We sell field equipment to small farms and spraying contractors through regional dealers.
They ask for an electric four-rotor spraying drone for plots that a tractor cannot reach or would damage.

1. Carry 10 litres (10 kg) of spray liquid. It must fill from a can with the craft standing ready to fly.
2. Weigh no more than 15.5 kg with its battery and an empty tank.
3. Use the battery pack that we already stock: 44.4 V, 16 Ah, 4.5 kg, 170 mm wide, 245 mm long, 117 mm high, with its plug on the left side near the front. One person changes it in the field without tools.
4. Fly for 12 minutes on one charge, starting with a full tank. Hover full on no more than 3.4 kW. Full thrust must be at least 1.75 times the full weight.
5. Spray at least 4 litres a minute over a strip about 3 m wide, stop without dripping, and leave no more than 0.25 litre in the tank.
6. Pack down for a pickup bed to 1.0 m by 1.0 m and 0.7 m high, by one person, without tools or loose parts.
7. Hold its height over the crop by itself and detect obstacles ahead.
8. Survive a 3 g landing with a full tank.
9. Work in sun, dust and its own spray drift, with constant vibration, and be rinsed after use.
10. A dealer's workshop must be able to exchange a damaged arm with hand tools.
11. We plan 500 a year. This is a middle-priced product: cost matters, but a craft that fails over a field costs us the dealer.
12. We are a metalworking and assembly shop. We do no composite lay-up, and any special tool has to earn its price at this volume.

---

**What the craft has to lift and survive**

1. The mass limits give 25.5 kg at take-off, or 250 N. My estimate for the metal-and-nylon build below is 17.7 kg empty and 27.7 kg full, so I size for 272 N: 68 N per rotor in hover. Full thrust is 137 N per rotor.
2. In a 3 g landing, the full tank, its fittings and the battery (16.7 kg) press down with 16.7 × 9.81 × 3 ≈ 490 N.

**Rotors large enough for the battery**

3. I choose 813 mm (32 × 12.5 inch) propellers. Hover power rises inversely with diameter, so 610 mm propellers would need 1.33 times the power and cut about 12 minutes to 9. Even 762 mm propellers would miss the 3.4 kW limit, at an estimated 3.5 kW; these need 3.5 × 762 ÷ 813 = 3.3 kW. With rotor axes 696.5 mm from the centre, neighbours stand 985 mm apart and the discs clear by 172 mm.
4. Against 762 mm propellers with the same chords, these take 0.94 times the power at about 0.9 times the speed, so 1.04 times the torque. Each needs about 2.4 N m at 2,500 rpm for 67 N, and 4.9 N m at 3,600 rpm for 137 N. A direct-drive outrunner kit gives 3.4 N m continuously and 5 N m at peak, so no reducer is needed. The full thrust that the brief asks for, 1.75 × 272 ÷ 4 = 119 N per rotor, takes only 4.3 N m. At 110 rpm/V, 4.9 N m takes 4.9 ÷ 0.087 = 56 A from an 80 A controller.
5. Thrust passes from the rotor cap to the shaft's head, then through the screw below to the lower 6901 bearing. Its 137 N is small beside a static rating near 1.5 kN. The upper bearing slides on a wave washer.
6. The blades pivot 35 mm from the axis and straighten as they spin. A hub plate holds the pivots' upper ends.

**Arms that fold past the tank**

7. Folding upward would put the arm's end at 522 + 430 = 952 mm, above the 0.7 m limit. Folding downward would swing the spray rods in under the tank, among the pump and hoses. The arms therefore fold sideways by 130° about vertical pins.
8. At the joint, full thrust makes 137 N × 365.5 mm = 50 N m. A hook opposite the pin would pull at one point at mid-height, with little leverage against a moment that opens the joint below in flight and above on landing. Instead, a threaded sleeve wedges onto a 5° cone formed by both hinge halves. Eight turns move it 16 mm and free the arm; it stays on its thread.
9. The arm tubes are 40 × 1 mm 7075-T6. At the root bolt, 137 N × 568.5 mm = 78 N m on 1,006 mm³ of net section gives 77 MPa, perhaps three times that at the hole's edge. That would leave 6061 (about 275 MPa) little margin. A 30 mm tube would bend about 12 mm at the rotor instead of 5 mm.
10. Carbon tube would save only about 0.36 kg on four arms, and our shop is set up to saw and drill metal. I keep to metal here, but the craft's excess weight stays open until you answer point 2 of the check.

**Battery, tank and body stacked in 0.63 m**

11. A battery on the canopy would reach 605 + 117 = 722 mm and cover the aerials. I put it between body and tank, in a bay open to the front, with 20 mm above it. The operator opens the strap, pulls the plug, lifts the pack over an 8 mm lip and slides it forward.
12. The tank hangs from the upper leg rungs by four M6 screws, so its landing load (123 N per screw) goes to the legs without crossing the body. Its filler stands behind the canopy. A 12 mm deep sump gathers the last liquid.
13. The tank is rotationally moulded HDPE with a 3 mm wall. At 500 a year this needs a far cheaper tool than blow moulding. Threads for the fixing screws come as closed bosses, spin-welded into holes drilled in one jig after the tank has shrunk.
14. In a 3 g landing of the whole craft, each foot takes 27.7 × 9.81 × 3 ÷ 4 = 204 N, 160 mm outboard of the leg's top bolt. The tank's 123 N acts the other way at the upper rung, 41 mm outboard. That leaves 28 N m and about 129 MPa in the 20 × 1 mm leg, net of its bolt hole. Three times that at the hole's edge, 387 MPa, is past the 275 MPa of the 6061 legs as drawn, so they must change to 7075-T6 (about 500 MPa).

**Root loads kept out of the plastic**

15. Four aluminium seats clamp the arms between two 3 mm phenolic laminate plates. The PC-ABS shell mainly encloses: a landing squeezes its floor between leg flanges and plate, but aluminium sleeves carry the leg screws' clamping force past it. The canopy is ASA for sunlight and lets radio waves through.

**Current through a folding joint**

16. The speed controllers sit on the outer arms, in moving air under die-cast heat sinks. In the body they would heat the space round the avionics and send three heavy phase leads through each hinge instead of two supply leads and a thin signal lead. The leads cross the hinge in a conduit, with a loose coil in the inner tube: 90 mm of slack, of which folding takes 65 mm.
17. The battery plug is the isolator. Flight controller, radio and satellite receiver sit on the top plate, with a forward radar on the tank's nose and a height radar below.

**Spray where the rotors push it down**

18. A 3 m boom would need its own folds. Four rods under the rotors, 969 mm apart, use the downwash. Four tips of 1.25 l/min at 3 bar pass 5 l/min, the most that one bought 5 bar diaphragm pump is rated to deliver. Each nozzle has an anti-drip valve.

**Making 500 a year**

- Extruded, then machined: arm seats, motor mounts, hinge halves.
- Turned: motor bases, shafts, rotor caps, lock sleeves, drop rods.
- Milled: hubs and hub plates.
- Sawn and drilled in jigs: arm tubes, legs, skids.
- Laser-cut and bent: battery tray, hinge guards, controller straps.
- Injection moulded: shell, canopy, blades, controller cases, leg fittings. Blades and cases run at 2,000 or more a year.
- Routed: both frame plates.
- Bought: motor kits, controllers, pump, radars, avionics, nozzles, fasteners.

**Assembly and service**

1. Lay the bottom plate in the shell; fit power board, arm seats and leg sockets.
2. Push in grommets and inner tubes, plug in the arm leads, clamp, and close with the top plate and avionics.
3. Build the legs; hang the fitted-out, leak-tested tank between them.
4. Bond the inner hinge halves; pin on the outer arms; add motors, controllers, rods and propellers.
5. Close the canopy; load and strap the battery.

To exchange an outer arm, open its heat sink, unplug the leads, release the hose, unscrew the lock sleeve and remove the hinge pin. Then draw the arm off the leads; their conduit and its slit rubber bush come out with them. The tube is bonded to its hinge half, so they change together. An inner arm is clamped and bolted in its seat; it comes out once the canopy and top plate are off.

**Check against the brief**

1. 10 litres: to be tested by filling the first tanks. Filling while ready to fly: met; the 66 mm filler opens 268 − 33 − 152 = 83 mm behind the shell, clear of the rotors.
2. 15.5 kg: missed, at an estimated 17.7 kg. Carbon arms would save 0.36 kg of the 2.2 kg; the rest needs thinner metal in all but the legs, which have no strength to spare at their bolt holes. Whether the other parts can give up 1.8 kg has still to be worked out. Is that worth its price to you, or may the craft weigh 17.7 kg?
3. Stocked pack, changed without tools: met; its 170 × 245 mm fits the tray's 172 × 247 mm, with 20 mm above to pass the 8 mm lip. The forward radar's lead passes only about 4 mm below the pack's way out.
4. Thrust: met by estimate, 548 ÷ 272 = 2.0 against 1.75. Hover power: to be tested, because the estimated 3.5 × 762 ÷ 813 = 3.3 kW is too near the limit to go unmeasured. Twelve minutes: to be tested; a flight that never sprays needs about 3,300 W × 0.2 h = 660 of the pack's 710 Wh, which leaves too little reserve. The flight controller therefore lands the craft by itself at a charge to be set by test; above 50 Wh, this ends such a flight short of twelve minutes.
5. 4 l/min: to be tested, because the pump's rated 5 l/min may fall at the tips' pressure. Strip width, dripping and residue (estimated 0.1 litre): to be tested.
6. Packed size: met, about 0.8 m square with the blades along the arms, and 631 mm high, against 1.0 m and 0.7 m. No tools or loose parts: met; the sleeves turn by hand and keep 10 mm of thread.
7. Height holding and obstacle detection: to be tested.
8. 3 g landing: to be tested with the 7075-T6 legs, above all the nylon leg sockets and the legs at their bolt holes.
9. Weather, dust, spray drift and rinsing: to be tested. Body and motors are vented, so they rely on varnish and sealed bearings. Only the speed controllers are specified as coated; power board and stators need it too. Vibration: fatigue at the arms' bolt holes must be calculated, then tested.
10. Arm exchange with hand tools: met; the steps above take hexagon keys and a cross-head screwdriver.
11. 500 a year: the processes suit it. Price: not costed.
12. No lay-up: met; the laminate parts are cut from bought sheet. Return on tooling: not costed.

Two risks remain. No sensor reports a lock sleeve left loose, so it belongs on the preflight list. The list alone misses the need for a craft that does not fail over a field: a switch at each hinge must keep the rotors from starting until its sleeve is home. Where it senses the sleeve, and how its lead reaches the flight controller, have still to be worked out. And with four rotors, losing one loses the craft. So the flight controller holds each flight within bounds set for the field, and the operator must keep people outside them by a distance that has still to be worked out from height and speed.

The model that follows has neither the hinge switches, the stronger legs, the added varnish nor the savings in weight. The switches, the legs, the varnish, the arms' fatigue, the charge at which the craft lands by itself and the safe distance hold up its release. The weight waits for your answer.

design.py (build123d, millimetres) builds the pieces and their assembly, and ends with product, the parts list, where each made piece names the folder of its shop programs. Its other words: bodies: what moves as one, the first standing still; joins: how the copies of a body hold; joints: a tree, each at 0 in the pose drawn; stops: copies that meet at the end of a range; cables: drawn only; order: each copy with the way it comes from, and how far; show: about six seconds of the product at work; bends: pressed aside as the other moves; carries: the load of its use; yearly: how many are made in a year; spec: the ratings, loads, sizes and flows of such a product; drives: what moves each axis; tools: tool points with their payload; balances: it walks, flies, swims or balances. Part 1 of 4:

FILE: design.py
"""Folding four-rotor crop sprayer, 10 litres. The nose points to -y."""
import functools
import math
from itertools import accumulate

from build123d import *


# Layout. Heights on the body and the arms count from the arm axis; x runs outward along an arm.
ARM_Z = 522
ARM_ANGLES = (45, 135, 225, 315)  # rear left, rear right, front right, front left
SPIN = (1, -1, 1, -1)  # 1 is anticlockwise from above
MOTOR_R = 696.5
DRAFT = 1
BORE_DRAFT = 0.5
CLEAR = {2.2: 2.4, 2.5: 2.9, 3: 3.4, 4: 4.5, 5: 5.5, 6: 6.6}  # clearance holes
PITCH = {2.5: 0.45, 3: 0.5, 4: 0.7, 5: 0.8, 6: 1}
GATE_FLAT = 0.4  # a small flat on a round moulding, where the gate is cut off
M3_BLIND = (7, 9)  # depth of thread and of drill

# Lower shell, seal and canopy: the outlines are the halves at +x, nose first
PLAN = [(57, -167), (89, -135), (139, -85), (129, -18), (139, 85), (86, 138), (55, 152)]
FLOOR_PLAN = [(45, -153), (93, -129), (131, -91), (118, -18), (131, 91), (92, 130), (50, 142)]
SHELL_WALL, SHELL_ROUND, SHELL_BLEND = 2.5, 1.3, 2  # the wall; inside it, the radius at the floor and the blend to either side of an upright corner
FLOOR_Z, BAND_Z, RIM_Z = -35, -2, 25
BAND_SCALE = 0.996
NOSE_DIP = ((-166, -1), (-137, RIM_Z))  # the rim falls toward the nose
ARM_FACE = 158
ARM_HOLE = 45
VENTS, VENT_PITCH, VENT_W, VENT_Y = 5, 10, 4, (-163, -153)
LEAD_HOLES = [(96, 0), (-96, 0)]
LEAD_HOLE, GLAND_ROOM = 20.2, 30  # for an M20 gland and an M20 panel socket
BATTERY_LEADS, TANK_LEADS = [(0, 3.5), (0, -3.5)], [(2.4, -2.4), (-2.4, -2.4), (2.4, 2.4), (-2.4, 2.4)]  # places in the gland and in the tank's plug
FLOOR_HEAD = 8.5  # the floor screws' heads pass the shell and bear on the bottom plate
SEAL_T, SEAL_FREE = 2.2, 3  # the gap, and the foam strip that is squeezed into it
CANOPY_WALL = 2
CROWN_SIDE, CREASE = 150, 4.5  # the crown runs out past the skirt; each crease is blended over so much on either side
CROWN = {  # by y, the creases as (x, z): edge of the middle channel, inner ridge, valley, outer ridge, foot of the side groove; then the height at CROWN_SIDE
    -178: ((18, 32), (36, 32), (56, 32), (80, 31), (104, 29), 24),
    -147: ((20, 46), (38, 47), (60, 46), (84, 45), (104, 41), 32),
    -115: ((22, 56), (42, 59), (67, 56), (90, 55), (106, 48), 36),
    -80: ((25, 64), (44, 70), (73, 63), (93, 65), (107, 53), 37),
    -42: ((28, 70), (46, 78), (76, 67), (95, 74), (107, 55), 38),
    0: ((30, 74), (48, 83), (77, 71), (96, 81), (108, 56), 37),
    42: ((30, 74), (48, 82), (77, 70), (96, 80), (109, 55), 32),
    82: ((28, 70), (48, 76), (76, 66), (96, 72), (112, 51), 28),
    120: ((25, 62), (46, 65), (73, 58), (94, 60), (114, 45), 24),
    160: ((22, 49), (44, 50), (70, 45), (90, 43), (114, 34), 18)}
SKIRT_LEAN = (13, 10, 22, 22, 14, 20, 20, 18)  # of the facet that follows each corner of PLAN; the last is the nose's
SKIRT_TOP, CANOPY_EDGE, CANOPY_CORNER = 75, 3, 5
CANOPY_SEATS = [(s * x, y, z) for x, y, z in ((48, -147, 41.5), (124, -72, 41.5), (126, 76, 38)) for s in (1, -1)]  # the screws' heads lie just under the skin
CANOPY_SCREWS = [seat[:2] for seat in CANOPY_SEATS]
WELL_D, CANOPY_BOSS = 5, 7.2

# Centre frame
PLATE_T = 3
DECK_Z = FLOOR_Z + SHELL_WALL + PLATE_T  # top of the bottom plate
SEAT_TOP = 24
TOP_Z = SEAT_TOP + PLATE_T
HATCH = (0, 36, 72, 44)  # x, y, width, length of the opening for the leads
SEAT_FROM, SEAT_TO, SEAT_WALL, SEAT_POST = 108, 148, 2.5, 9
SEAT_MID = (SEAT_FROM + SEAT_TO) / 2
SEAT_HOLES = {SEAT_TOP: (8.5, 10.5), DECK_Z: (10, 12)}  # depth of thread and of drill from each plate
SEAT_LUG, SEAT_LUG_Z, SEAT_SCREWS = 32.5, (-7, 6), [(x, 27.5) for x in (-11, 11)]  # the slit side of the clamp
POST_BAR, POST_TAPPED, POST_DRILLED = 8, 10, 13
BOARD_W, BOARD_FLAT, BOARD_T, BOARD_POST = 120, 58, 2, 10  # width, and distance of the diagonal edges
BOARD_Z = DECK_Z + BOARD_POST
BOARD_HOLES = [(52, -18), (52, 18), (-52, 18), (-52, -18)]
SOCKET_R, POLE_PITCH, POLE_HOLE = 46, 7.2, 2.7  # AMASS XT60PW-F sockets: place of the pins, their pitch and holes
ANCHOR_X, ANCHOR_PITCH, ANCHOR_SLOT = 6, 13.5, (1.7, 0.6)  # their two soldered anchor lugs
FEED_HOLES = [(32, -7), (32, 7)]  # the battery leads are soldered in here
FEED_HOLE, BOARD_HOLE = 4.5, 3.2
BOARD_OUTLETS = [(-52, 0), (8, 50), (-10, 50)]  # pump, power module, 12 V
AVIONICS = {"controller": (0, -28, 72, 48, 16), "hub": (-70, 0, 38, 56, 14), "power": (70, 0, 32, 48, 14), "radio": (0, 100, 58, 48, 20)}  # x, y, width, length, height
GNSS = (0, -102, 54, 14)  # x, y, diameter, height
ANTENNAS, ANTENNA_D, ANTENNA_H = [(48, 72), (-48, 72)], 8, 38  # upright under the canopy, which lets the radio waves through

# Landing gear. Places on a ladder count along the leg from the skid's axis.
TRACK, SKID_Z, SPLAY, LEG_Y = 570, 15, 20, 67.5
LEG_D, LEG_WALL, LEG_PLAY, COLLAR_D = 20, 1, 0.2, 25.2
SKID_L, CAP_L, CAP_END = 484, 56, 5
LEG_TOP = (ARM_Z + FLOOR_Z - SKID_Z) / math.cos(math.radians(SPLAY))
LEG_X = TRACK / 2 - LEG_TOP * math.sin(math.radians(SPLAY))  # where the leg's axis meets the floor of the shell
LEG_FROM, LEG_STOP = 12, 10  # shoulders in the tee and in the socket
TEE_H, TEE_L, TEE_BOLT = 46, 38, 33
RUNGS, RUNG_H, RUNG_W, COLLAR_H, RUNG_SCREW, RUNG_BRIDGE = (134, 349), 18, 10, 36, 46, (10, 11)
RUNG_WINDOWS = ((-47, 15), (-25, 24), (0, 21), (25, 24), (47, 15))  # middle, length
SOCKET_L, SOCKET_BOLT, FLANGE_T, FLANGE_HOLE, FLANGE_EAR = 48, 34, 5.5, 20, 7.5
LIMITER_D, LIMITER_PLAY, LIMITER_L = 7, 0.2, FLANGE_T + SHELL_WALL  # sleeves take the screws' load past flange and shell
FLANGE_HOLES = [(-FLANGE_HOLE, 0), (0, FLANGE_HOLE), (0, -FLANGE_HOLE)]
BOLT_PAD = 13  # half the width over the pads under a cross bolt
SEAT_V = (LEG_X - LEG_Y - FLANGE_HOLE) / math.sqrt(2)  # two screws of each leg socket go into the arm seat
SEAT_U = [(LEG_X + LEG_Y + s * FLANGE_HOLE) / math.sqrt(2) for s in (-1, 1)]
SPACERS = [(sx * LEG_X, sy * (LEG_Y - FLANGE_HOLE)) for sx in (1, -1) for sy in (1, -1)]

# Arms and folding joints. Places on a joint count from its pin.
TUBE_D, TUBE_WALL, TUBE_PLAY, GLUE_GAP = 40, 1, 0.1, 0.1
GROMMET_D, GROMMET_OUT = 50, 8
FOLD_X, PIN_Y, FOLD = 331, -35, 130
PIN_D, KNUCKLE_R, KNUCKLE_ROOM, KNUCKLE_PLAY = 6, 7, 10.5, 0.05
PIN_HOLE = (5.5, 7)  # thread and drill end short of the first shear plane
KNUCKLE_Z = (5.5, 17, 24)
FOLD_WASHER_D, FOLD_WASHER_GAP, FOLD_WASHER_T = 14, 1.3, 1.5  # squeezed between the lugs, two hold a folded arm with about 3.5 N m
FLANGE_Y, FLANGE_R, FLANGE_CORNER = 26.7, 27.5, 3  # a round flange, squared off toward the knuckle and toward the guard
GUSSET_X, GUSSET_Y, GUSSET_R = -19, -26, 9  # the knuckle's ears run back so far along the socket, from this far off its axis
GUARD_T, GUARD_W, GUARD_BELLY, GUARD_TOP, GUARD_BEND, TOE_Y, TOE_Z = 2, 12, 15, 21, 2, 57, -25  # it covers the leaf, and its bent toe takes knocks that would meet the sleeve
HINGE_SOCKET_D, HINGE_SOCKET_L, TUBE_STOP, WAY_D, WAY_CHAMFER = 46, 68, 10, 36, 2
HINGE_SCREWS = [(x, a) for a in (0, 180) for x in (-58, -43, -28)] + [(x, a) for a in (90, 270) for x in (-58, -28)]  # place, angle from the top
BARREL_D, BARREL_END, TONGUE_END, OUTER_TUBE_FROM = 48, 68, 21, 24
KEY_X, KEY_SUNK, PEG_PLAY = 29.5, 0.3, 0.2  # a set screw under the sleeve keys the outer tube
LOCK_PITCH, LOCK_RELIEF, LOCK_THREAD = 2, (34, 38), 42  # M48 x 2
CONE, CONE_END = 5, 22  # half angle and small end of the cone on which the sleeve wedges both halves
SLEEVE_D, SLEEVE_FROM, SLEEVE_END, SLEEVE_BAND, SLEEVE_PLAY = 54, 8.5, 70, 53.2, 0.08
SLEEVE_GRIP, SLEEVE_NECK, SLEEVE_RING = (18, 50), (61, 50.6), 52  # the plain barrel; place and diameter of the neck that it tapers to; the end ring
BUSH_X, BUSH_L, BUSH_WALL, BUSH_GRIP, CONDUIT_D, CONDUIT_FROM = 36, 8, 2, 0.5, 13, -76  # a rubber bush in the outer tube holds the leads' slit corrugated conduit, NW 10
UNLOCK = 8 * 360
LEAF_T, LEAF_W, LEAF_SCREW, LEAF_REACH, LEAF_RAMP = 0.5, 12, 16, 20, 15  # the leaf clears the band at the sleeve's mouth; the barrel lifts its tip by 0.3
STOP_TOOTH = (2, 7)  # the flat of the knuckle's tooth lands so far behind the pin
CLIP_X, CLIP_T, HOSE_Y, HOSE_Z = -28, 1, -9, -32

# Motor mount, lamp and controller. Places count from the rotor's axis.
MOUNT_FROM, MOUNT_TO, MOUNT_D, MOUNT_TOP, MOUNT_W, MOUNT_T = -52, 46, 45, 24, 60, 3
SLIT, LUG_W, LUG_Z, LUG_FROM, LUG_TO, CLAMP_Z = 2, 14, -35, -46, 26, -29
ROD_X = -11
CLAMP_SCREWS = [ROD_X - 24, ROD_X, ROD_X + 24]  # the middle one draws the clamp shut on metal; the outer two also hold the rod's bracket
MOTOR_SCREWS = [(x, y) for x in (-24, 0, 24) for y in (-25.5, 25.5)]
SCALLOP_D = 8
INLETS, INLET_W, INLET_L = [(x, y) for x in (-12, 12) for y in (-26, 26)], 12, 6  # cooling air: notches in the mount, slots in the motor's base
LAMP_SPIGOT, LAMP_L, LAMP_D, LAMP_WALL, LAMP_RIBS, LAMP_SCREW = 12, 19, 42, 2.2, 8, 40
LAMP_BOARD_D, LAMP_BOARD_T, LAMP_BOARD_Z, LAMP_POST = 32, 1.6, 8, 12
OUTER_TUBE_L = MOTOR_R + MOUNT_TO - LAMP_SPIGOT - 0.5 - FOLD_X - OUTER_TUBE_FROM
ESC_X, ESC_L, ESC_W, ESC_WALL, ESC_SKIRT, ESC_TOP = -119.5, 110, 46, 2.2, 0, 38
ESC_SCREWS = [(x, y) for x in (-50.5, 50.5) for y in (-18.5, 18.5)]
LID_GAP, LID_SEAL_T, LID_STOP_D = 2, 2.5, 4.4  # the heat sink lands on four collars and squeezes its seal by a fifth
ESC_BELT, ESC_BELT_OUT = 5, 0.8  # a rib round the case's sides
ESC_HOLE_X, ESC_HOLE, LINER_D, LINER_BORE, LINER_Z = -28, 23, 21, 18.6, 14  # the leads' port in the tube, and the case's collar in it, which an XT60 passes
TAB_SCREWS, TAB_HOLE = [(-48, -16), (-48, 16)], (6, 7.5)
TAB_T, TAB_W, TAB_TO = 3, 38, -44.5
PHASE_Z, PHASE_W, PHASE_D, PHASE_PITCH = 34, 14, 3.5, 4.6
STRAP_X, STRAP_W, STRAP_T, STRAP_TOP, STRAP_SCREW, STRAP_HOLE = -49.5, 11, 1.5, 20, 13, 2.6
NECK_TO, CHEEK_Y, CHEEK_TO, CHEEK_TOP = MOUNT_FROM - 0.4 - ESC_X, 10.8, 73, 35.5  # the case runs on into the mount; two cheeks on it shield the phase leads
SINK_T, SINK_WALL, SINK_ROOT, SINK_HOLE, SINK_DRAFT, SINK_NOOK = 3, 1.8, 0.8, 3.4, 2, 6.4  # the closed lid; its screws stand in round nooks
SINK_STEPS = [  # the long low step, then the hood: each from its foot to its top, as (from x, to x, half width, z)
    ((-50, 51, 19.5, SINK_T), (-46, 45, 16, 10.5)), ((-54, 3, 21, SINK_T), (-44, -10, 14.5, 17.5))]
SINK_SLOTS, SINK_SLOT_PITCH, SINK_SLOT_W, SINK_SLOT_Z, SINK_SLOT_X = 5, 5.6, 3.2, 4.5, -46  # blind slots in the hood's end: their floor and their back
RAIL_Y, RAIL_W, RAIL_L = 8, 3.5, 64  # two ribs take the heat off the MOSFETs
ESC_POSTS, ESC_POST_D, ESC_POST_L, ESC_POST_HOLE = [(-38, 0), (23, 0)], 5.5, 4, (2.4, 9)  # the board is screwed to these

# Motor: heights from its foot
BASE_D, BASE_FOOT, BASE_H, BASE_FLOOR, BASE_WALL = 90, 82, 17.5, 5, 1.5
BOSS_D, BOSS_STEP, BOSS_H = 28, 31, 44
BEARING_BORE, BEARING_D, BEARING_W, BEARING_Z = 12, 24, 6, (6, 38)  # 6901
BASE_WINDOWS, BASE_WINDOW_D = [(x, y) for x in (-28, 28) for y in (-10, 10)], 16  # these only save weight
BEARING_SPRING = 1  # room for a wave washer under the upper outer ring, which slides in its seat
STATOR_D, STACK_Z, STACK_H, SLOTS, POLES = 81, 19.5, 20, 36, 42
ROTOR_D, YOKE_BORE, YOKE_Z, CAP_Z, CAP_TOP = 89, 86, 18, 45, 55
CAP_VENTS, CAP_VENT_Z, CAP_VENT_H, CAP_VENT_D, CAP_VENT_R, CAP_BOSS = 10, 46, 3, 25, 49, 40  # each vent is a bite of a disc cutter, so far from the axis
SHAFT_HEAD, SHAFT_HEAD_H, SHAFT_PRESS, SHAFT_HOLE = 16, 2, 0.04, (10, 13)
SHAFT_FOOT = BEARING_Z[0] + 0.3  # short of the lower ring's face, so that the screw clamps rings, spacer and cap

# Propeller, 32 x 12.5 inch: 67 N at 2500 rpm and 2.4 N m, 137 N at 3600 rpm and 4.9 N m
PIVOT_R, PIVOT_D, PAD_D, PAD_H, HUB_T, HUB_R = 35, 8, 22, 12.5, 4, 20
TOWER_D, HUB_WAIST, HUB_BOSS = 19, 8, (18, 7)  # the towers under the roots; the radius where their arms leave the disc; diameter and height of its boss
HUB_SCREWS = [(x, y) for x in (-10.5, 10.5) for y in (-10.5, 10.5)]
POST_D, POST_H, PILOT_D, PILOT_H = 7, 23.5, SHAFT_HEAD + 0.05, SHAFT_HEAD_H + 1
ROOT_D, HUB_PLATE_T, WASHER_T = 28, 3.1, 1
BRIDGE_W, BRIDGE_T, BRIDGE_SLOT = 13, 3.5, (14, 5)  # the hub plate bridges the post, between two rounded caps that sink the pivots' heads
TOWER_TOP, TOWER_ROUND, TOWER_BORE = 30, 2, 16.6
ROOT_BUSH_D, ROOT_BUSH_BORE, ROOT_BUSH_GROOVE = 12, 8.05, (2, 0.5)  # moulded into the root; width and depth of the groove that keys it
SHOULDER_L, DISC_H = 12, 0.7  # the pivot's shoulder (ISO 7379, up to 0.25 longer) seats on the pad; a disc spring under its head clamps plate, washers and root with about 300 N
ROOT_T = SHOULDER_L - DISC_H - HUB_PLATE_T - 2 * WASHER_T
ROOT_TOP = PAD_H + ROOT_T + 2 * WASHER_T
BLADE_Z = CAP_TOP + PAD_H + WASHER_T + ROOT_T / 2
BLADE = [  # from the pivot: leading edge, trailing edge, pitch angle, thickness, edge thickness
    (7, 10, -10, 0, 5.8, 4.4), (14, 11, -11, 2, 5.8, 4), (26, 16, -18, 7.5, 5.4, 2), (44, 21, -29, 12.5, 4.6, 1.1), (72, 22, -36, 14.5, 4.4, 1),
    (110, 21, -34, 14, 4.2, 1), (155, 20, -31, 12.8, 4, 1), (210, 19, -27, 11, 3.5, 1), (268, 17, -23, 9.5, 3, 1), (320, 16, -20, 8.3, 2.6, 1),
    (354, 15, -17, 7.7, 2.2, 1), (371.5, 12, -14, 7.4, 1.9, 1)]
CAMBER = 0.06  # of the chord
BLADE_FOLD = (-139.5, 143.8)  # where the blade meets the post of the hub

# Drop rod and nozzle
BRACKET_L, BRACKET_W, BRACKET_T, CHEEK_H, CUP_D, CUP_Z = 60, 36, 5, 12.5, 32, -57
ROD_D, ROD_THIN, ROD_STEP, ROD_END, ROD_THREAD, ROD_BORE, PORT_Z = 20, 15, -100, -174, 8, 4.8, -114
PORT_FLAT, PORT_FLAT_L, PORT_HOLE = 6.3, 10, (6, 7.5)  # from the axis: the seat of the barb's gasket
VALVE_Z, NOZZLE_CAP_Z, NOZZLE_END = -198, -218, -240
NOZZLE_TURN = (45, -45, 45, -45)  # the check valves look fore and aft

# Tank and its fittings, in the frame of the whole craft
TANK_WALL, TANK_R, TANK_ROOT, TANK_TOP, TANK_BOTTOM = 3, 8, 2, 362, 215
TANK_SPACER, TANK_SPACER_D, INSERT_HEAD = 20, 16, 1.5
INSERT_SIZES, INSERT_HOLE = {4: (10, 10, 14), 6: (16, 17, 28)}, {4: 8, 6: 14}  # blind spin-weld inserts by thread: spigot, its length, flange; depth of the hole
TANK_GAP = RUNG_W / 2 + TANK_SPACER + INSERT_HEAD  # from the plane of the legs to the floor of the relief in the tank's side
RELIEF_W, RELIEF_DEPTH, RELIEF_BELOW = 184, 9, 17
NOSE_Y, NOSE_Z, NOSE_LEAN = -155, 305, 10
TANK_FACETS = [  # three points on each facet of the half at +x
    ((0, -148, 347), (50, -148, 347), (0, -112, TANK_TOP)),
    ((50, -148, 345), (105, -143, 345), (50, -161, 272)),
    ((102, -146, 350), (143, -118, 355), (160, -130, 303)),
    ((0, -162, 272), (50, -162, 272), (0, -104, TANK_BOTTOM)),
    ((52, -162, 274), (118, -150, 306), (50, -104, 218)),
    ((118, -150, 305), (162, -128, 303), (72, -88, TANK_BOTTOM)),
    ((164, 0, 300), (164, 100, 300), (86, 0, TANK_BOTTOM)),
    ((143, 116, TANK_TOP), (164, 126, 300), (132, 158, 294)),
    ((0, 143, TANK_TOP), (100, 143, TANK_TOP), (0, 158, 294)),
    ((0, 158, 294), (100, 158, 294), (0, 146, TANK_BOTTOM))]
NECK_TOP = 350
NECK_FACETS = [
    ((50, 200, NECK_TOP), (50, 280, NECK_TOP), (52, 200, 294)),
    ((52, 200, 294), (52, 280, 294), (44, 200, TANK_BOTTOM)),
    ((50, 288, NECK_TOP), (20, 318, NECK_TOP), (52, 289, 294)),
    ((0, 318, NECK_TOP), (20, 318, NECK_TOP), (0, 320, 294)),
    ((0, 320, 302), (20, 320, 302), (0, 150, 226)),
    ((0, 110, NECK_TOP), (20, 110, NECK_TOP), (0, 110, 294))]
BAY_Z, BAY_W, BAY_REAR, BAY_DRAFT = 346, 204, 126, 12
SCOOP_Z, SCOOP_W, SCOOP_Y = 339, 108, -131
BAY_EDGE, RECESS_EDGE = 5, 4
GROOVES, GROOVE_R, GROOVE_DEPTH = (((100, -70), (156, 5)), ((100, -25), (156, 50))), 20, 4  # ends, as x and y on the flank
FILLER_Y, FILLER_D, FILLER_H, FILLER_BORE, FILLER_PITCH, FILLER_HOLE = 268, 80, 22, 66, 3, 72  # the threaded neck is spin-welded on
SUMP, SUMP_W, SUMP_L, SUMP_DEPTH, SUMP_DRAFT, SUMP_EDGE = (-55, 8), 46, 84, 12, 10, 6
OUTLET_HOLE, OUTLET_TURN = 20, 175  # in the middle of the sump; the elbow looks forward
TRAY_T, TRAY_W, TRAY_L, TRAY_Y, TRAY_BEND, LIP_H, TAB_H = 2, 164, 242, -3, 2, 8, 16
TRAY_TABS, TRAY_TAB_L = (-98, 98), 30
TRAY_SCREWS = [(x, y) for x in (-92, 92) for y in (-60, 66)]
TRAY_Z = BAY_Z + INSERT_HEAD
BATTERY_W, BATTERY_L, BATTERY_H, BUMPER, FACE_SUNK = 170, 245, 117, 3, 8  # the bumpers stand proud of its sides and of its face
BUMPER_W, BUMPER_L, BUMPER_FACET, BUMPER_FOOT = 31, (60, 30), 8, 18  # front and rear length; the corner is cut off between foot and cap
PANEL, PANEL_Z, PANEL_WAIST, PANEL_OUT = (73, 28), (30, 98), 14, 5
HANDLE, HANDLE_Z = (150, 25, 4), 63
LATCH_Y, LATCH_Z, LATCH_OUT = -114, (49, 81), 15  # the latch's front end; it falls back to the plug
PLUG_AT = (93, -80, 54)  # on the battery
BELT_Y, BELT_W, BELT_T = 36, 25, 1.2
RADAR = (64, 66, 20)
RADAR_SCREWS = [(x, y) for x in (-38, 38) for y in (-21, 21)]
ALTIMETER, ALTIMETER_Y = (96, 48, 12), -68
ALTIMETER_SCREWS = [(-54, 0), (54, 0)]
PUMP_Y, PUMP_DROP, PUMP_PORT_Z = 2, 28, 38  # heights on the pump count down from its foot
PUMP_MOTOR, PUMP_MOTOR_D = (42, 82), 46
PUMP_HEAD_X, PUMP_HEAD_D, PUMP_HEAD_Z, PUMP_BOLTS = 15, 44, (40, 47, 52), 6  # the round diaphragm head: its flange, its cover and its crown
SUCTION_D, INLET_TURN = 10, 25  # the hose loop ahead of the pump, and the swing of the elbow that takes it
PUMP_SCREWS = [(x, y) for x in (20, 58) for y in (-33, 33)]
METER, METER_DROP = (-20, 112), 15
METER_SCREWS = [(0, -20), (0, 20)]
FOOT_T = 3
TEE_CLIP, BRANCH_CLIP, CLIP_REACH, CLIP_H, CLIP_ALONG = (56, 78), (108, 13), 15, 10, 11.5  # clips under the hose fittings

LOW = (Align.CENTER, Align.CENTER, Align.MIN)
HIGH = (Align.CENTER, Align.CENTER, Align.MAX)


def slope(degrees):
    return math.tan(math.radians(degrees))


def at(point, way):
    """A place whose z points along way."""
    return Plane(origin=point, z_dir=way).location


def turned(point, degrees):
    return tuple(Vector(*point).rotate(Axis.Z, degrees))[:len(point)]


def outline(points, plane=Plane.XY):
    return plane * Face(Wire.make_polygon(points))


def spun(profile):
    """Revolves (radius, z) points about z."""
    return Solid.revolve(outline(profile, Plane.XZ), 360, Axis.Z)


def spun_x(profile):
    """Revolves (x, radius) points about x."""
    return Solid.revolve(outline(profile), 360, Axis.X)


def bore(place, d, depth, point=False):
    """A hole from a place down its -z, with the drill's point if it is blind."""
    return place * spun([(0, 0), (d / 2, 0), (d / 2, -depth), (0, -depth - 0.3 * d * point)])


def tapped(place, d, depth, drilled):
    """A blind tapped hole: the thread at its major diameter, the tap drill beyond it."""
    core = (d - PITCH[d]) / 2
    return place * spun([(0, 0), (d / 2, 0), (d / 2, -depth), (core, -depth), (core, -drilled), (0, -drilled - 0.6 * core)])


def band(*circles):
    """The outline of a band drawn taut round circles (x, y, radius), given anticlockwise."""
    spans = []
    for (x0, y0, r0), (x1, y1, r1) in zip(circles, circles[1:] + circles[:1]):
        run = Vector(x1 - x0, y1 - y0)
        out = run.normalized().rotate(Axis.Z, -math.degrees(math.acos((r0 - r1) / run.length)))
        spans.append((Vector(x0, y0) + out * r0, Vector(x1, y1) + out * r1))
    edges = []
    for (a, b), (c, _) in zip(spans, spans[1:] + spans[:1]):
        edges += [Edge.make_line(a, b), Edge.make_tangent_arc(b, b - a, c)]
    return Face(Wire(edges))


# ---------------------------------------------------------------- body
def plan(half, inset=0.0, size=1.0):
    """A whole outline from its half, moved inward by inset."""
    points = [Vector(x, y) * size for x, y in half + [(-x, y) for x, y in reversed(half)]]
    inward = [(b - a).normalized().rotate(Axis.Z, 90) for a, b in zip(points, points[1:] + points[:1])]
    return [p + (m + n) * (inset / (1 + m.dot(n))) for p, m, n in zip(points, inward[-1:] + inward, inward)]


def level(points, z):
    return outline(points, Plane.XY.offset(z))


def under_rim(lift=0.0):
    """All that lies below the joint between shell and canopy."""
    (y0, z0), (y1, z1) = NOSE_DIP
    side = [(-300, -150), (300, -150), (300, z1 + lift), (y1, z1 + lift), (y0, z0 + lift), (-300, z0 + lift)]
    return Solid.extrude(outline(side, Plane.YZ.offset(-300)), (600, 0, 0))


def blended(points, z, cut):
    """A level ring whose corners are rounded over cut to either side."""
    points = [Vector(p.X, p.Y, z) for p in points]
    sides = [(a + (b - a).normalized() * cut, b - (b - a).normalized() * cut, b) for a, b in zip(points, points[1:] + points[:1])]
    return Wire([edge for (a, b, corner), (c, _, _) in zip(sides, sides[1:] + sides[:1]) for edge in (Edge.make_line(a, b), Edge.make_bezier(b, corner, c))])


@functools.cache
def tub(wall):
    """The shell's form, a wall's thickness further in."""
    rise, grow = wall / (BAND_Z - FLOOR_Z), SHELL_WALL - wall
    floor = [a + (b - a) * rise for a, b in zip(plan(FLOOR_PLAN, wall), plan(PLAN, wall, BAND_SCALE))]
    rings = [(floor, FLOOR_Z + wall), (plan(PLAN, wall, BAND_SCALE), BAND_Z), (plan(PLAN, wall), RIM_Z + wall)]
    with BuildPart() as form:
        add(Solid.make_loft([blended(points, z, SHELL_BLEND + grow / 2) for points, z in rings], ruled=True))
        fillet(form.faces().sort_by(Axis.Z)[0].edges(), SHELL_ROUND + grow)
    return form.part


def seat_holes():
    return [turned((u, s * SEAT_V), a) for a in ARM_ANGLES for u in SEAT_U for s in (1, -1)]


def floor_holes():
    """The seats' holes that no leg socket covers."""
    return [(x, y) for x, y in seat_holes() if abs(y) > abs(x)]


def arm_hole(angle):
    return Rot(0, 0, angle) * spun_x([(ARM_FACE - 8, 0), (ARM_FACE - 8, ARM_HOLE / 2 - 0.1), (ARM_FACE + 4, ARM_HOLE / 2 + 0.1), (ARM_FACE + 4, 0)])


def vents():
    with BuildPart() as slots:
        with BuildSketch(Plane.XY.offset(FLOOR_Z + 1)):
            with Locations((0, sum(VENT_Y) / 2)), GridLocations(VENT_PITCH, 0, VENTS, 1):
                Rectangle(VENT_W, VENT_Y[1] - VENT_Y[0] - 1)
        extrude(amount=BAND_Z - FLOOR_Z - 2, taper=-DRAFT)
    return slots.part


def make_lower_shell():
    with BuildPart() as shell:
        add(tub(0))
        add(tub(SHELL_WALL), mode=Mode.SUBTRACT)
        add(under_rim(), mode=Mode.INTERSECT)
        add([arm_hole(a) for a in ARM_ANGLES], mode=Mode.SUBTRACT)
        add(vents(), mode=Mode.SUBTRACT)
        with BuildSketch(Plane.XY.offset(FLOOR_Z)):
            with Locations(seat_holes() + SPACERS):
                Circle((LIMITER_D + LIMITER_PLAY) / 2)
            with Locations(floor_holes()):
                Circle(FLOOR_HEAD / 2)
            with Locations(BOARD_HOLES):
                Circle(CLEAR[3] / 2)
            with Locations(LEAD_HOLES):
                Circle(LEAD_HOLE / 2)
        extrude(amount=SHELL_WALL, mode=Mode.SUBTRACT)
    return shell.part


def make_canopy_seal():
    with BuildPart() as seal:
        extrude(level(plan(PLAN, 0.5), BAND_Z), RIM_Z - BAND_Z + 2 * SEAL_T)
        extrude(level(plan(PLAN, SHELL_WALL), BAND_Z), RIM_Z - BAND_Z + 2 * SEAL_T, mode=Mode.SUBTRACT)
        add(under_rim(SEAL_FREE), mode=Mode.INTERSECT)
        add(under_rim(), mode=Mode.SUBTRACT)
    return seal.part


def crown_corners(y):
    *creases, side = CROWN[y]
    half = [*creases, (CROWN_SIDE, side)]
    return [Vector(-x, y, z) for x, z in half[::-1]] + [Vector(x, y, z) for x, z in half]


def crown_section(y, wall):
    """Straight flanks between tight creases, a wall's thickness further in, closed below the rim."""
    def flanks(y):
        corners = crown_corners(y)
        return [(p + (b - a).normalized() * cut, (b - a).normalized()) for a, b in zip(corners, corners[1:]) for p, cut in ((a, CREASE), (b, -CREASE))]

    ys, points, ways = list(CROWN), [], []
    before, after = ys[max(ys.index(y) - 1, 0)], ys[min(ys.index(y) + 1, len(ys) - 1)]
    for (point, run), (a, _), (b, _) in zip(flanks(y), flanks(before), flanks(after)):
        out = Vector(-run.Z, 0, run.X)
        points.append(point - out * wall * math.hypot(1, out.dot(b - a) / (after - before)))
        ways.append(run)
    middle = [p for p, _ in flanks(0)]
    crown = Edge.make_spline(points, ways, parameters=[0, *accumulate((b - a).length for a, b in zip(middle, middle[1:]))], scale=False)
    foot = [points[-1], Vector(points[-1].X, y, -20), Vector(points[0].X, y, -20), points[0]]
    return Wire([crown, *(Edge.make_line(a, b) for a, b in zip(foot, foot[1:]))])


def skirt_ring(z, wall):
    """The outline at a height of the skirt, whose facets lean in from the rim."""
    half = [Vector(x, y, (RIM_Z if k else NOSE_DIP[0][1]) + SEAL_T) for k, (x, y) in enumerate(PLAN)]
    rim = half + [Vector(-p.X, p.Y, p.Z) for p in half[::-1]]
    sides = []
    for a, b, lean in zip(rim, rim[1:] + rim[:1], (*SKIRT_LEAN[:-1], *SKIRT_LEAN[-3::-1], SKIRT_LEAN[-1])):
        rise = Vector(a.Y - b.Y, b.X - a.X).normalized() * slope(lean) + (0, 0, 1)
        sides.append(Plane(a, z_dir=(b - a).cross(rise)).offset(-wall))
    return [m.intersect(n).intersect(Plane.XY.offset(z)) for m, n in zip(sides[-1:] + sides, sides)]


@functools.cache
def dome(wall):
    """The canopy's form, a wall's thickness further in: a faceted skirt under a lofted crown."""
    low, high = (skirt_ring(z, wall) for z in (BAND_Z - wall, SKIRT_TOP))
    sides = [[low[k - 1], low[k], high[k], high[k - 1]] for k in range(len(low))]
    with BuildPart() as form:
        add(Solid(Shell([outline(points) for points in (low[::-1], high, *sides)])))
        fillet(form.edges().filter_by(Plane.XY, reverse=True), CANOPY_CORNER - wall)
        extrude(form.faces().sort_by(Axis.Z)[-1], 20)
        add(Solid.make_loft([crown_section(y, wall) for y in CROWN]), mode=Mode.INTERSECT)
        top = form.faces().sort_by(SortBy.AREA)[-2:].sort_by(Axis.Z)[-1]
        fillet(top.edges(), CANOPY_EDGE - wall)
    return form.part


def flared(d, place):
    """A drafted round that rises from a place through the crown."""
    return Pos(place) * Solid.make_cone(d / 2, d / 2 + 30 * slope(BORE_DRAFT), 30)


def canopy_room():
    with BuildPart() as room:
        add(dome(CANOPY_WALL))
        add([flared(CANOPY_BOSS, (x, y, TOP_Z)) for x, y in CANOPY_SCREWS], mode=Mode.SUBTRACT)
    return room.part


def make_canopy():
    with BuildPart() as canopy:
        add(dome(0))
        add(canopy_room(), mode=Mode.SUBTRACT)
        add(under_rim(SEAL_T), mode=Mode.SUBTRACT)
        add([flared(WELL_D, seat) for seat in CANOPY_SEATS], mode=Mode.SUBTRACT)
        add([flared(CLEAR[2.5], (x, y, TOP_Z)) for x, y in CANOPY_SCREWS], mode=Mode.SUBTRACT)
    return canopy.part


# ---------------------------------------------------------------- tank
LADDERS = [Rot(0, 0, a) * Pos(TRACK / 2, 0, SKID_Z) * Rot(0, -SPLAY, 0) for a in (0, 180)]
NOSE = Pos(0, NOSE_Y, NOSE_Z) * Rot(90 - NOSE_LEAN, 0, 0)
BELLY = Pos(0, 0, TANK_BOTTOM) * Rot(0, 180, 0)
HANGERS = [side * at((-TANK_GAP, y, RUNGS[1]), (1, 0, 0)) for side in LADDERS for y in (-RUNG_SCREW, RUNG_SCREW)]
TRAY_SEATS = [Pos(x, TRAY_Y + y, BAY_Z) for x, y in TRAY_SCREWS]
UNIT_SEATS = [*(NOSE * Pos(x, y) for x, y in RADAR_SCREWS),
              *(at((x, ALTIMETER_Y + y, TANK_BOTTOM), (0, 0, -1)) for x, y in ALTIMETER_SCREWS),
              *(at((x, PUMP_Y + y, TANK_BOTTOM), (0, 0, -1)) for x, y in PUMP_SCREWS),
              *(at((METER[0] + x, METER[1] + y, TANK_BOTTOM), (0, 0, -1)) for x, y in METER_SCREWS)]
OUTLET = Pos(*SUMP, TANK_BOTTOM - SUMP_DEPTH) * Rot(0, 0, OUTLET_TURN)


def facets(rows, inside):
    """Planes through three points each, and their mirror images, that look away from a point inside."""
    planes = []
    for row in rows:
        a, b, c = (Vector(p) for p in row)
        out = (b - a).cross(c - a).normalized()
        out *= math.copysign(1, out.dot(a - Vector(inside)))
        planes.append(Plane(a, z_dir=out))
        if abs(out.X) > 1e-6:
            planes.append(Plane((-a.X, a.Y, a.Z), z_dir=(-out.X, out.Y, out.Z)))
    return planes


FLANK = next(p for p in facets(TANK_FACETS, (0, 0, NOSE_Z)) if p.z_dir.X > 0 and abs(p.z_dir.Y) < 1e-6)


def on_flank(x, y):
    return Axis((x, y, 0), (0, 0, 1)).intersect(FLANK)


def clip_seat(point, out, side=1):
    point, out = (Vector(side * v.X, v.Y, v.Z) for v in (Vector(point), Vector(out)))
    return Plane(point, x_dir=Vector(0, -1, 0).cross(out), z_dir=out).location


CLIP_SEATS = [clip_seat((*TEE_CLIP, TANK_BOTTOM), (0, 0, -1)), *(clip_seat(on_flank(*BRANCH_CLIP), FLANK.z_dir, side) for side in (1, -1))]
INSERTS = {4: TRAY_SEATS + UNIT_SEATS + CLIP_SEATS, 6: HANGERS}
TANK_HOLES = [(OUTLET * Rot(180, 0, 0), OUTLET_HOLE), *((place, INSERT_SIZES[thread][0]) for thread, places in INSERTS.items() for place in places)]  # drilled in one jig, once the tank has shrunk


def pebble(planes, wall):
    """The solid within planes, less a wall, with all its edges rounded."""
    with BuildPart() as core:
        with Locations((0, 0, NOSE_Z)):
            Box(800, 800, 400)
        for plane in planes:
            split(bisect_by=plane.offset(-TANK_R), keep=Keep.BOTTOM)
        offset(amount=TANK_R - wall, kind=Kind.ARC)
    return core.part


def hollow_in_deck(width, rear, z, wall):
    """A drafted, round-cornered recess that is open to the front."""
    grow = 2 * wall * slope(45 - BAY_DRAFT / 2)
    with BuildPart() as recess:
        with BuildSketch(Plane.XY.offset(z - wall)):
            with Locations((0, rear - 200)):
                Rectangle(width + grow, 400 + grow)
        extrude(amount=40, taper=-BAY_DRAFT)
        fillet(recess.edges().filter_by(lambda e: e.center().Z < z + 30), 3 + wall)
    return recess.part


def sump(wall):
    """A drafted trough under the floor."""
    grow = 2 * (SUMP_EDGE * slope(SUMP_DRAFT) - wall / math.cos(math.radians(SUMP_DRAFT)))
    with BuildPart() as trough:
        with BuildSketch(Plane.XY.offset(TANK_BOTTOM + SUMP_EDGE)):
            with Locations(SUMP):
                Rectangle(SUMP_W + grow, SUMP_L + grow)
        extrude(amount=wall - SUMP_EDGE - SUMP_DEPTH, taper=SUMP_DRAFT)
        fillet(trough.edges().filter_by(lambda e: e.center().Z < TANK_BOTTOM + TANK_WALL), SUMP_EDGE - wall)
    return trough.part


@functools.cache
def tank_form(wall):
    body = facets(TANK_FACETS, (0, 0, NOSE_Z))
    sides = [Plane(place).offset(RELIEF_DEPTH) for place in HANGERS[::2]]
    reliefs = [side * Plane((-TANK_GAP, 0, RUNGS[1]), x_dir=(0, -1, 0), z_dir=(1, 0, 0)).location * hollow_in_deck(RELIEF_W, RELIEF_BELOW, 0, wall) for side in LADDERS]
    with BuildPart() as tank:
        add(pebble([*body, *sides, Plane(NOSE), Plane(BELLY), Plane.XY.offset(TANK_TOP)], wall))
        bay, scoop = hollow_in_deck(BAY_W, BAY_REAR, BAY_Z, wall), hollow_in_deck(SCOOP_W, SCOOP_Y, SCOOP_Z, wall)
        for recess, rim in ((bay, BAY_EDGE), (scoop, RECESS_EDGE), *((relief, RECESS_EDGE) for relief in reliefs)):
            before = tank.part
            add(recess, mode=Mode.SUBTRACT)
            fillet(new_edges(before, recess, combined=tank.part), rim - wall)
        shell = tank.part
        with BuildPart(mode=Mode.PRIVATE) as neck:
            add(pebble([*facets(NECK_FACETS, (0, 220, 310)), Plane.XY.offset(NECK_TOP), Plane(BELLY).offset(-TANK_R)], wall))
            add(hollow_in_deck(BAY_W, BAY_REAR + 10, BAY_Z - 10, wall), mode=Mode.SUBTRACT)
        add(neck.part)
        fillet(new_edges(shell, neck.part, combined=tank.part), TANK_ROOT + wall)
        shell, trough = tank.part, sump(wall)
        add(trough)
        fillet(new_edges(shell, trough, combined=tank.part), TANK_ROOT + wall)
        for ends in GROOVES:
            a, b = (on_flank(x, y) + FLANK.z_dir * (GROOVE_R - GROOVE_DEPTH) for x, y in ends)
            r, run = GROOVE_R + wall, (b - a).length
            groove = at(a, b - a) * Solid.revolve(Face(Wire([Edge.make_three_point_arc((0, 0, -r), (r * 0.6, 0, -r * 0.8), (r, 0, 0)), Edge.make_line((r, 0, 0), (r, 0, run)),
                     Edge.make_three_point_arc((r, 0, run), (r * 0.6, 0, run + r * 0.8), (0, 0, run + r)), Edge.make_line((0, 0, run + r), (0, 0, -r))])), 360, Axis.Z)
            add([groove, groove.mirror(Plane.YZ)], mode=Mode.SUBTRACT)
    return tank.part


def make_tank():
    with BuildPart() as tank:
        add(tank_form(0))
        add(tank_form(TANK_WALL), mode=Mode.SUBTRACT)
        add(bore(Pos(0, FILLER_Y, NECK_TOP), FILLER_HOLE, 2 * TANK_WALL), mode=Mode.SUBTRACT)
        add([bore(place * Pos(0, 0, 1), d, 2 * TANK_WALL) for place, d in TANK_HOLES], mode=Mode.SUBTRACT)
    return tank.part


# ---------------------------------------------------------------- propeller
def blade_line(row, side, hand=1):
    """Points from the trailing to the leading edge: the upper (1), mean (0) or lower (-1) line of a blade section."""
    x, lead, trail, pitch, thick, edge = row
    points = []
    for f in (0, 0.15, 0.35, 0.55, 0.72, 0.86, 0.95, 1):
        y, t = trail + (lead - trail) * f, 1 - f
        fullness = math.sqrt(t) * (1 - t) / 0.385
        arch = CAMBER * (lead - trail) * (4 * f * t - 0.5) * min(pitch / 10, 1)
        points.append(Vector(x, hand * y, y * slope(pitch) + arch + side * (edge + (thick - edge) * fullness) / 2))
    return points


def blade_curve(points):
    return Edge.make_spline(points, parameters=list(range(len(points))))


def bush_side():
    r, h, (width, depth) = ROOT_BUSH_D / 2, ROOT_T / 2, ROOT_BUSH_GROOVE
    return [(r, -h), (r, -width / 2), (r - depth, -width / 2), (r - depth, width / 2), (r, width / 2), (r, h)]


def make_blade_bush():
    r, h = ROOT_BUSH_BORE / 2, ROOT_T / 2
    with BuildPart() as bush:
        add(spun([(r, -h), *bush_side(), (r + 0.3, h), (r, h - 0.3)]))
    return bush.part


def blade(hand):
    sections = []
    for row in BLADE:
        upper, lower = blade_line(row, 1, hand), blade_line(row, -1, hand)
        sections.append(Wire([blade_curve(upper), Edge.make_line(upper[-1], lower[-1]), blade_curve(lower[::-1]), Edge.make_line(lower[0], upper[0])]))
    with BuildPart() as part:
        add(Solid.make_loft(sections))
        r, h = ROOT_D / 2, ROOT_T / 2
        add(spun([(0, -h), (r - 0.2, -h), (r, 0), (r - 0.2, h), (0, h)]))
        split(bisect_by=Plane.YZ.offset(GATE_FLAT - r))
        add(spun([(0, -h), *bush_side(), (0, h)]), mode=Mode.SUBTRACT)
    return part.part


def make_blade_ccw():
    return blade(1)


def make_blade_cw():
    return blade(-1)


def make_hub():
    with BuildPart() as hub:
        extrude(hub_outline(), HUB_T)
        with Locations((PIVOT_R, 0), (-PIVOT_R, 0)):
            Cylinder(TOWER_D / 2, PAD_H, align=LOW)
        for d, height in (HUB_BOSS, (POST_D, POST_H)):
            Cylinder(d / 2, height, align=LOW)
        add([bore(Pos(x, 0, PAD_H), 6, PAD_H) for x in (PIVOT_R, -PIVOT_R)], mode=Mode.SUBTRACT)  # M6
        add(tapped(Pos(0, 0, POST_H), 3, *M3_BLIND), mode=Mode.SUBTRACT)
        add([bore(Pos(x, y, HUB_T), CLEAR[4], HUB_T) for x, y in HUB_SCREWS], mode=Mode.SUBTRACT)
        add(bore(Pos(0, 0, PILOT_H), PILOT_D, PILOT_H), mode=Mode.SUBTRACT)  # pilots on the shaft's head
    return hub.part


def hub_outline():
    with BuildSketch() as foot:
        Circle(HUB_R)
        SlotCenterToCenter(2 * PIVOT_R, TOWER_D)
        fillet(foot.vertices().filter_by(lambda v: abs(v.X) < HUB_R), HUB_WAIST)
    return foot.sketch


def bridge_outline():
    with BuildSketch() as bridge:
        Rectangle(2 * PIVOT_R, BRIDGE_W)
        with Locations((PIVOT_R, 0), (-PIVOT_R, 0)):
            Circle(PAD_D / 2)
        fillet(bridge.vertices().filter_by(lambda v: abs(abs(v.Y) - BRIDGE_W / 2) < 0.01), HUB_WAIST)
    return bridge.sketch


BRIDGE_SLOTS = [(s * (PIVOT_R - PAD_D / 2 + POST_D / 2) / 2, 0) for s in (1, -1)]


def make_hub_plate():
    with BuildPart() as plate:
        with Locations([(x, 0, ROOT_TOP) for x in (PIVOT_R, -PIVOT_R)]):
            Cylinder(PAD_D / 2, TOWER_TOP - ROOT_TOP, align=LOW)
        fillet(plate.edges().group_by(Axis.Z)[-1], TOWER_ROUND)
        extrude(Pos(0, 0, POST_H) * bridge_outline(), BRIDGE_T)
        with Locations([(x, 0, TOWER_TOP) for x in (PIVOT_R, -PIVOT_R)]):
            CounterBoreHole(PIVOT_D / 2 + 0.025, TOWER_BORE / 2, TOWER_TOP - ROOT_TOP - HUB_PLATE_T)
        with BuildSketch(Plane.XY.offset(POST_H)):
            Circle(CLEAR[3] / 2)
            with Locations(BRIDGE_SLOTS):
                SlotOverall(*BRIDGE_SLOT)
        extrude(amount=BRIDGE_T, mode=Mode.SUBTRACT)
    return plate.part


# ---------------------------------------------------------------- centre frame
def frame_plate(points, holes):
    """A routed plate with holes (x, y, diameter)."""
    with BuildSketch() as plate:
        add(level(points, 0))
        fillet(plate.vertices(), 8)
        for x, y, d in holes:
            with Locations((x, y)):
                Circle(d / 2, mode=Mode.SUBTRACT)
    return plate.sketch


def make_bottom_plate():
    holes = [*((x, y, CLEAR[4]) for x, y in seat_holes() + SPACERS), *((x, y, CLEAR[3]) for x, y in BOARD_HOLES), *((x, y, GLAND_ROOM) for x, y in LEAD_HOLES)]
    with BuildPart() as plate:
        extrude(frame_plate(plan(FLOOR_PLAN, 4.5), holes), PLATE_T)
        with BuildSketch():
            with Locations((0, 96), (0, -100)):
                RectangleRounded(70, 46, 12)
            Circle(32)
        extrude(amount=PLATE_T, mode=Mode.SUBTRACT)
    return plate.part


def make_top_plate():
    screws = seat_holes() + SPACERS + [turned((SEAT_MID, 0), a) for a in ARM_ANGLES]
    with BuildPart() as plate:
        extrude(frame_plate([(p.X, p.Y) for p in skirt_ring(TOP_Z, 4)], [*((x, y, CLEAR[4]) for x, y in screws), *((x, y, 4.2) for x, y in CANOPY_SCREWS)]), PLATE_T)
        with BuildSketch():
            with Locations(HATCH[:2]):
                RectangleRounded(*HATCH[2:], 12)
        extrude(amount=PLATE_T, mode=Mode.SUBTRACT)
    return plate.part


def seat_section():
    with BuildSketch() as section:
        Circle(TUBE_D / 2 + SEAT_WALL)
        with Locations([(y, (DECK_Z + SEAT_TOP) / 2) for y in (-SEAT_V, 0, SEAT_V)]):
            Rectangle(SEAT_POST, SEAT_TOP - DECK_Z)
        with Locations((0, SEAT_LUG_Z[0])):
            Rectangle(SEAT_LUG, SEAT_LUG_Z[1] - SEAT_LUG_Z[0], align=(Align.MIN, Align.MIN))
        fillet(section.vertices(), 0.6)
    return section.sketch

def make_arm_seat():
    half = (SEAT_TO - SEAT_FROM) / 2
    with BuildPart() as seat:
        extrude(Plane.YZ * seat_section(), half, both=True)
        r = (TUBE_D + TUBE_PLAY) / 2
        add(spun_x([(-half, 0), (-half, r), (half - 0.5, r), (half, r + 0.5), (half, 0)]), mode=Mode.SUBTRACT)
        for z, depths in SEAT_HOLES.items():
            add([tapped(at((u - SEAT_MID, y, z), (0, 0, z)), 4, *depths) for u in SEAT_U for y in (SEAT_V, -SEAT_V)], mode=Mode.SUBTRACT)
        Box(4 * half, 2 * SEAT_LUG, SLIT, align=(Align.CENTER, Align.MIN, Align.CENTER), mode=Mode.SUBTRACT)
        low, high = SEAT_LUG_Z
        for x, y in SEAT_SCREWS:
            add([bore(Pos(x, y, high), CLEAR[4], high), bore(Pos(x, y), 4, -low)], mode=Mode.SUBTRACT)  # M4
        add(bore(Pos(0, 0, SEAT_TOP), CLEAR[4], SEAT_TOP), mode=Mode.SUBTRACT)
        add(bore(Pos(), 4, -DECK_Z), mode=Mode.SUBTRACT)  # M4 for the cross bolt
    return seat.part


def make_plate_spacer():
    length = SEAT_TOP - DECK_Z
    with BuildPart() as spacer:
        Cylinder(POST_BAR / 2, length, align=LOW)
        add([tapped(end, 4, POST_TAPPED, POST_DRILLED) for end in (Pos(0, 0, length), Rot(180, 0, 0))], mode=Mode.SUBTRACT)
    return spacer.part


def power_board_outline():
    a, b = BOARD_W / 2, round(BOARD_FLAT * math.sqrt(2) - BOARD_W / 2)
    return [turned(p, turn) for turn in (0, 90, 180, 270) for p in ((a, -b), (a, b))]


def pole_holes(angle):
    return [turned((SOCKET_R, s * POLE_PITCH / 2), angle) for s in (1, -1)]


def anchor_slots(angle):
    return [Rot(0, 0, angle) * Pos(SOCKET_R + ANCHOR_X, s * ANCHOR_PITCH / 2) for s in (1, -1)]


def make_power_board():
    with BuildPart() as board:
        with BuildSketch():
            Polygon(*power_board_outline(), align=None)
            with Locations(BOARD_HOLES):
                Circle(BOARD_HOLE / 2, mode=Mode.SUBTRACT)
            with Locations(FEED_HOLES):
                Circle(FEED_HOLE / 2, mode=Mode.SUBTRACT)
            with Locations([p for a in ARM_ANGLES for p in pole_holes(a)]):
                Circle(POLE_HOLE / 2, mode=Mode.SUBTRACT)
            with Locations([p for a in ARM_ANGLES for p in anchor_slots(a)]):
                SlotOverall(*ANCHOR_SLOT, mode=Mode.SUBTRACT)
        extrude(amount=BOARD_T)
    return board.part


# ---------------------------------------------------------------- landing gear
def tube(d, wall, length, holes=()):
    """A tube up z from 0, with cross holes (z, diameter) along x."""
    with BuildPart() as part:
        with BuildSketch():
            Circle(d / 2)
            Circle(d / 2 - wall, mode=Mode.SUBTRACT)
        extrude(amount=length)
        for z, hole in holes:
            with Locations((0, 0, z)):
                Cylinder(hole / 2, 2 * d, rotation=(0, 90, 0), mode=Mode.SUBTRACT)
    return part.part


LEG_L = LEG_TOP - LEG_STOP - LEG_FROM
LEG_HOLES = [t - LEG_FROM for t in (TEE_BOLT, *RUNGS, LEG_TOP - SOCKET_BOLT)]
SKID_TUBE_L = SKID_L - 2 * CAP_END
SKID_HOLES = [SKID_TUBE_L / 2 + y for y in (-LEG_Y, LEG_Y)]
LEG_BORE = (LEG_D + LEG_PLAY) / 2
BOLT_HOLE = 3.1


def make_leg():
    return tube(LEG_D, LEG_WALL, LEG_L, [(z, BOLT_HOLE) for z in LEG_HOLES])


def make_skid():
    return tube(LEG_D, LEG_WALL, SKID_TUBE_L, [(z, BOLT_HOLE) for z in SKID_HOLES])


def leg_bore(length, draft=BORE_DRAFT):
    """A seat for a leg from z = 0 up to its mouth, with draft and a lead-in."""
    mouth = LEG_BORE + length * slope(draft)
    return spun([(0, 0), (LEG_BORE, 0), (mouth, length - 0.5), (mouth + 0.5, length), (0, length)])


def cross_hole(point, d, reach=BOLT_PAD):
    return at(Vector(point) + (reach, 0, 0), (1, 0, 0)), d, 2 * reach + 1


def drilled(moulding, holes):
    """A moulding with the holes (place, diameter, depth) that are drilled in it afterwards."""
    with BuildPart() as piece:
        add(moulding)
        add([bore(place * Pos(0, 0, 1), d, depth + 1, point=True) for place, d, depth in holes], mode=Mode.SUBTRACT)
    return piece.part


def tee_cores():
    way = Pos(0, 0, 5) * Solid.make_cone(8.4, 8.5, LEG_FROM - 5)
    return [(Pos(0, 0, LEG_FROM) * leg_bore(TEE_H - LEG_FROM)).fuse(way), *(Rot(a, 0, 0) * leg_bore(TEE_L / 2) for a in (-90, 90))]


def foot_tee_moulding():
    with BuildPart() as tee:
        Cylinder(COLLAR_D / 2, TEE_L, rotation=(90, 0, 0))
        Cylinder(COLLAR_D / 2 - 0.1, TEE_H, align=LOW)
        with BuildSketch(Plane.YZ):
            with Locations((0, 0), (0, TEE_BOLT)):
                Circle(4.5)
        extrude(amount=BOLT_PAD, both=True, taper=2)
        add(tee_cores(), mode=Mode.SUBTRACT)
    return tee.part


TEE_HOLES = [cross_hole((0, 0, z), BOLT_HOLE) for z in (0, TEE_BOLT)]


def make_foot_tee():
    return drilled(foot_tee_moulding(), TEE_HOLES)


def rung_moulding():
    with BuildPart() as rung:
        with BuildSketch():
            Rectangle(RUNG_W, 2 * LEG_Y)
            for y, length in RUNG_WINDOWS:
                with Locations((0, y)):
                    RectangleRounded(RUNG_W - 5.5, length, 1.5, mode=Mode.SUBTRACT)
        extrude(amount=RUNG_H / 2, taper=BORE_DRAFT)
        with Locations((0, LEG_Y), (0, -LEG_Y)):
            Cone(COLLAR_D / 2, COLLAR_D / 2 - COLLAR_H / 2 * slope(DRAFT), COLLAR_H / 2, align=LOW)
        with BuildSketch():
            with Locations((0, LEG_Y), (0, -LEG_Y)):
                Rectangle(2 * BOLT_PAD, 7)
        extrude(amount=5, taper=BORE_DRAFT)
        add([Pos(0, y) * leg_bore(COLLAR_H / 2, DRAFT) for y in (LEG_Y, -LEG_Y)], mode=Mode.SUBTRACT)
        mirror(about=Plane.XY)
        with Locations((0, RUNG_SCREW), (0, -RUNG_SCREW)):
            Box(RUNG_W - 2, *RUNG_BRIDGE)  # the tank's screws clamp through these bridges
        add(rung_pins(), mode=Mode.SUBTRACT)
    return rung.part


def rung_pins():
    return [bore(at((RUNG_W / 2, y, 0), (1, 0, 0)), CLEAR[6], RUNG_W) for y in (RUNG_SCREW, -RUNG_SCREW)]


RUNG_HOLES = [cross_hole((0, y, 0), BOLT_HOLE) for y in (LEG_Y, -LEG_Y)]


def make_rung():
    return drilled(rung_moulding(), RUNG_HOLES)


FLANGE = Rot(0, SPLAY, 0)  # the floor of the shell, seen from a leg


def leg_socket_moulding():
    def flange(grow):
        a, b, c = ((x, y, FLANGE_EAR + grow) for x, y in FLANGE_HOLES)
        return FLANGE * band(a, c, (0, 0, 15 + grow), b)

    rise = SOCKET_L + 10
    with BuildPart() as socket:
        with Locations((0, 0, -SOCKET_L)):
            Cone(COLLAR_D / 2, COLLAR_D / 2 + rise * slope(BORE_DRAFT) + 0.05, rise, align=LOW)
        with BuildSketch(Plane.XY.offset(-SOCKET_BOLT - 6)):
            Rectangle(2 * (BOLT_PAD - 9 * slope(BORE_DRAFT)), 7)
        extrude(amount=rise - 8, taper=-BORE_DRAFT)
        split(bisect_by=Plane(FLANGE), keep=Keep.BOTTOM)
        loft([flange(0), Pos(0, 0, -FLANGE_T / math.cos(math.radians(SPLAY))) * flange(-0.1)], ruled=True)
        split(bisect_by=Plane((0, FLANGE_HOLE + FLANGE_EAR - GATE_FLAT, 0), z_dir=(0, -1, slope(DRAFT))))
        add(at((0, 0, -LEG_STOP), (0, 0, -1)) * leg_bore(SOCKET_L - LEG_STOP), mode=Mode.SUBTRACT)
        with Locations((0, 0, -LEG_STOP)):
            Cone(9.2, 9, 2 * LEG_STOP, align=LOW, mode=Mode.SUBTRACT)
    return socket.part


SOCKET_HOLES = [*((FLANGE * Pos(x, y), LIMITER_D + LIMITER_PLAY, FLANGE_T + 0.5) for x, y in FLANGE_HOLES), cross_hole((0, 0, -SOCKET_BOLT), BOLT_HOLE)]


def make_leg_socket():
    return drilled(leg_socket_moulding(), SOCKET_HOLES)


def skid_cap_core():
    r = LEG_D / 2
    return spun([(0, CAP_END), (r - 0.25, CAP_END), (r - 0.25, CAP_L - 1), (r + 0.5, CAP_L), (0, CAP_L)])


def make_skid_cap():
    r = SKID_Z
    with BuildPart() as cap:
        with BuildSketch(Plane.XZ) as side:
            Polygon((0, 0), (r - 1, 0), (r, 10), (r - 1.2, 11), (r - 1.2, 12), (r, 13), (r, 21), (r - 1.2, 22), (r - 1.2, 23), (r - 0.2, 24), (r - 2.5, CAP_L), (0, CAP_L), align=None)
            fillet(side.vertices().filter_by(lambda v: v.X > 1).sort_by(Axis.Y)[0], 4)
        revolve(axis=Axis.Z)
        add(skid_cap_core(), mode=Mode.SUBTRACT)
    return cap.part


# ---------------------------------------------------------------- arm and folding joint
INNER_TUBE_L = FOLD_X - TUBE_STOP - SEAT_FROM
TUBE_PORT = MOTOR_R + ESC_X + ESC_HOLE_X - FOLD_X - OUTER_TUBE_FROM


def radial(x, angle, r):
    """A place on a cylinder round x, at an angle from the top."""
    return Pos(x, 0, 0) * Rot(angle, 0, 0) * Pos(0, 0, r)


def make_arm_grommet():
    r = TUBE_D / 2
    with BuildPart() as grommet:
        with BuildSketch(Plane.XZ) as side:
            Polygon((r - 0.4, -5), (ARM_HOLE / 2 - 0.6, -5), (ARM_HOLE / 2, -4), (ARM_HOLE / 2, 0), (GROMMET_D / 2, 0), (GROMMET_D / 2 - 0.3, GROMMET_OUT), (r + 0.5, GROMMET_OUT), (r - 0.45, GROMMET_OUT - 1), align=None)
            fillet(side.vertices().group_by(Axis.Y)[-1].sort_by(Axis.X)[-1], 2)
        revolve(axis=Axis.Z)
    return grommet.part


def make_inner_tube():
    with BuildPart() as part:
        add(Rot(0, 90, 0) * tube(TUBE_D, TUBE_WALL, INNER_TUBE_L, [(SEAT_MID - SEAT_FROM, 4 + PEG_PLAY)]))
        add([bore(radial(FOLD_X + x - SEAT_FROM, a, TUBE_D / 2), 3 + PEG_PLAY, 4) for x, a in HINGE_SCREWS], mode=Mode.SUBTRACT)  # the hinge's screws stand in these as pegs
    return part.part


def make_outer_tube():
    with BuildPart() as part:
        add(Rot(0, 90, 0) * tube(TUBE_D, TUBE_WALL, OUTER_TUBE_L))
        add(bore(radial(KEY_X - OUTER_TUBE_FROM, 0, TUBE_D / 2), 4 + PEG_PLAY, 4), mode=Mode.SUBTRACT)
        add(bore(radial(TUBE_PORT, 0, TUBE_D / 2), ESC_HOLE, 6), mode=Mode.SUBTRACT)  # for the leads
    return part.part
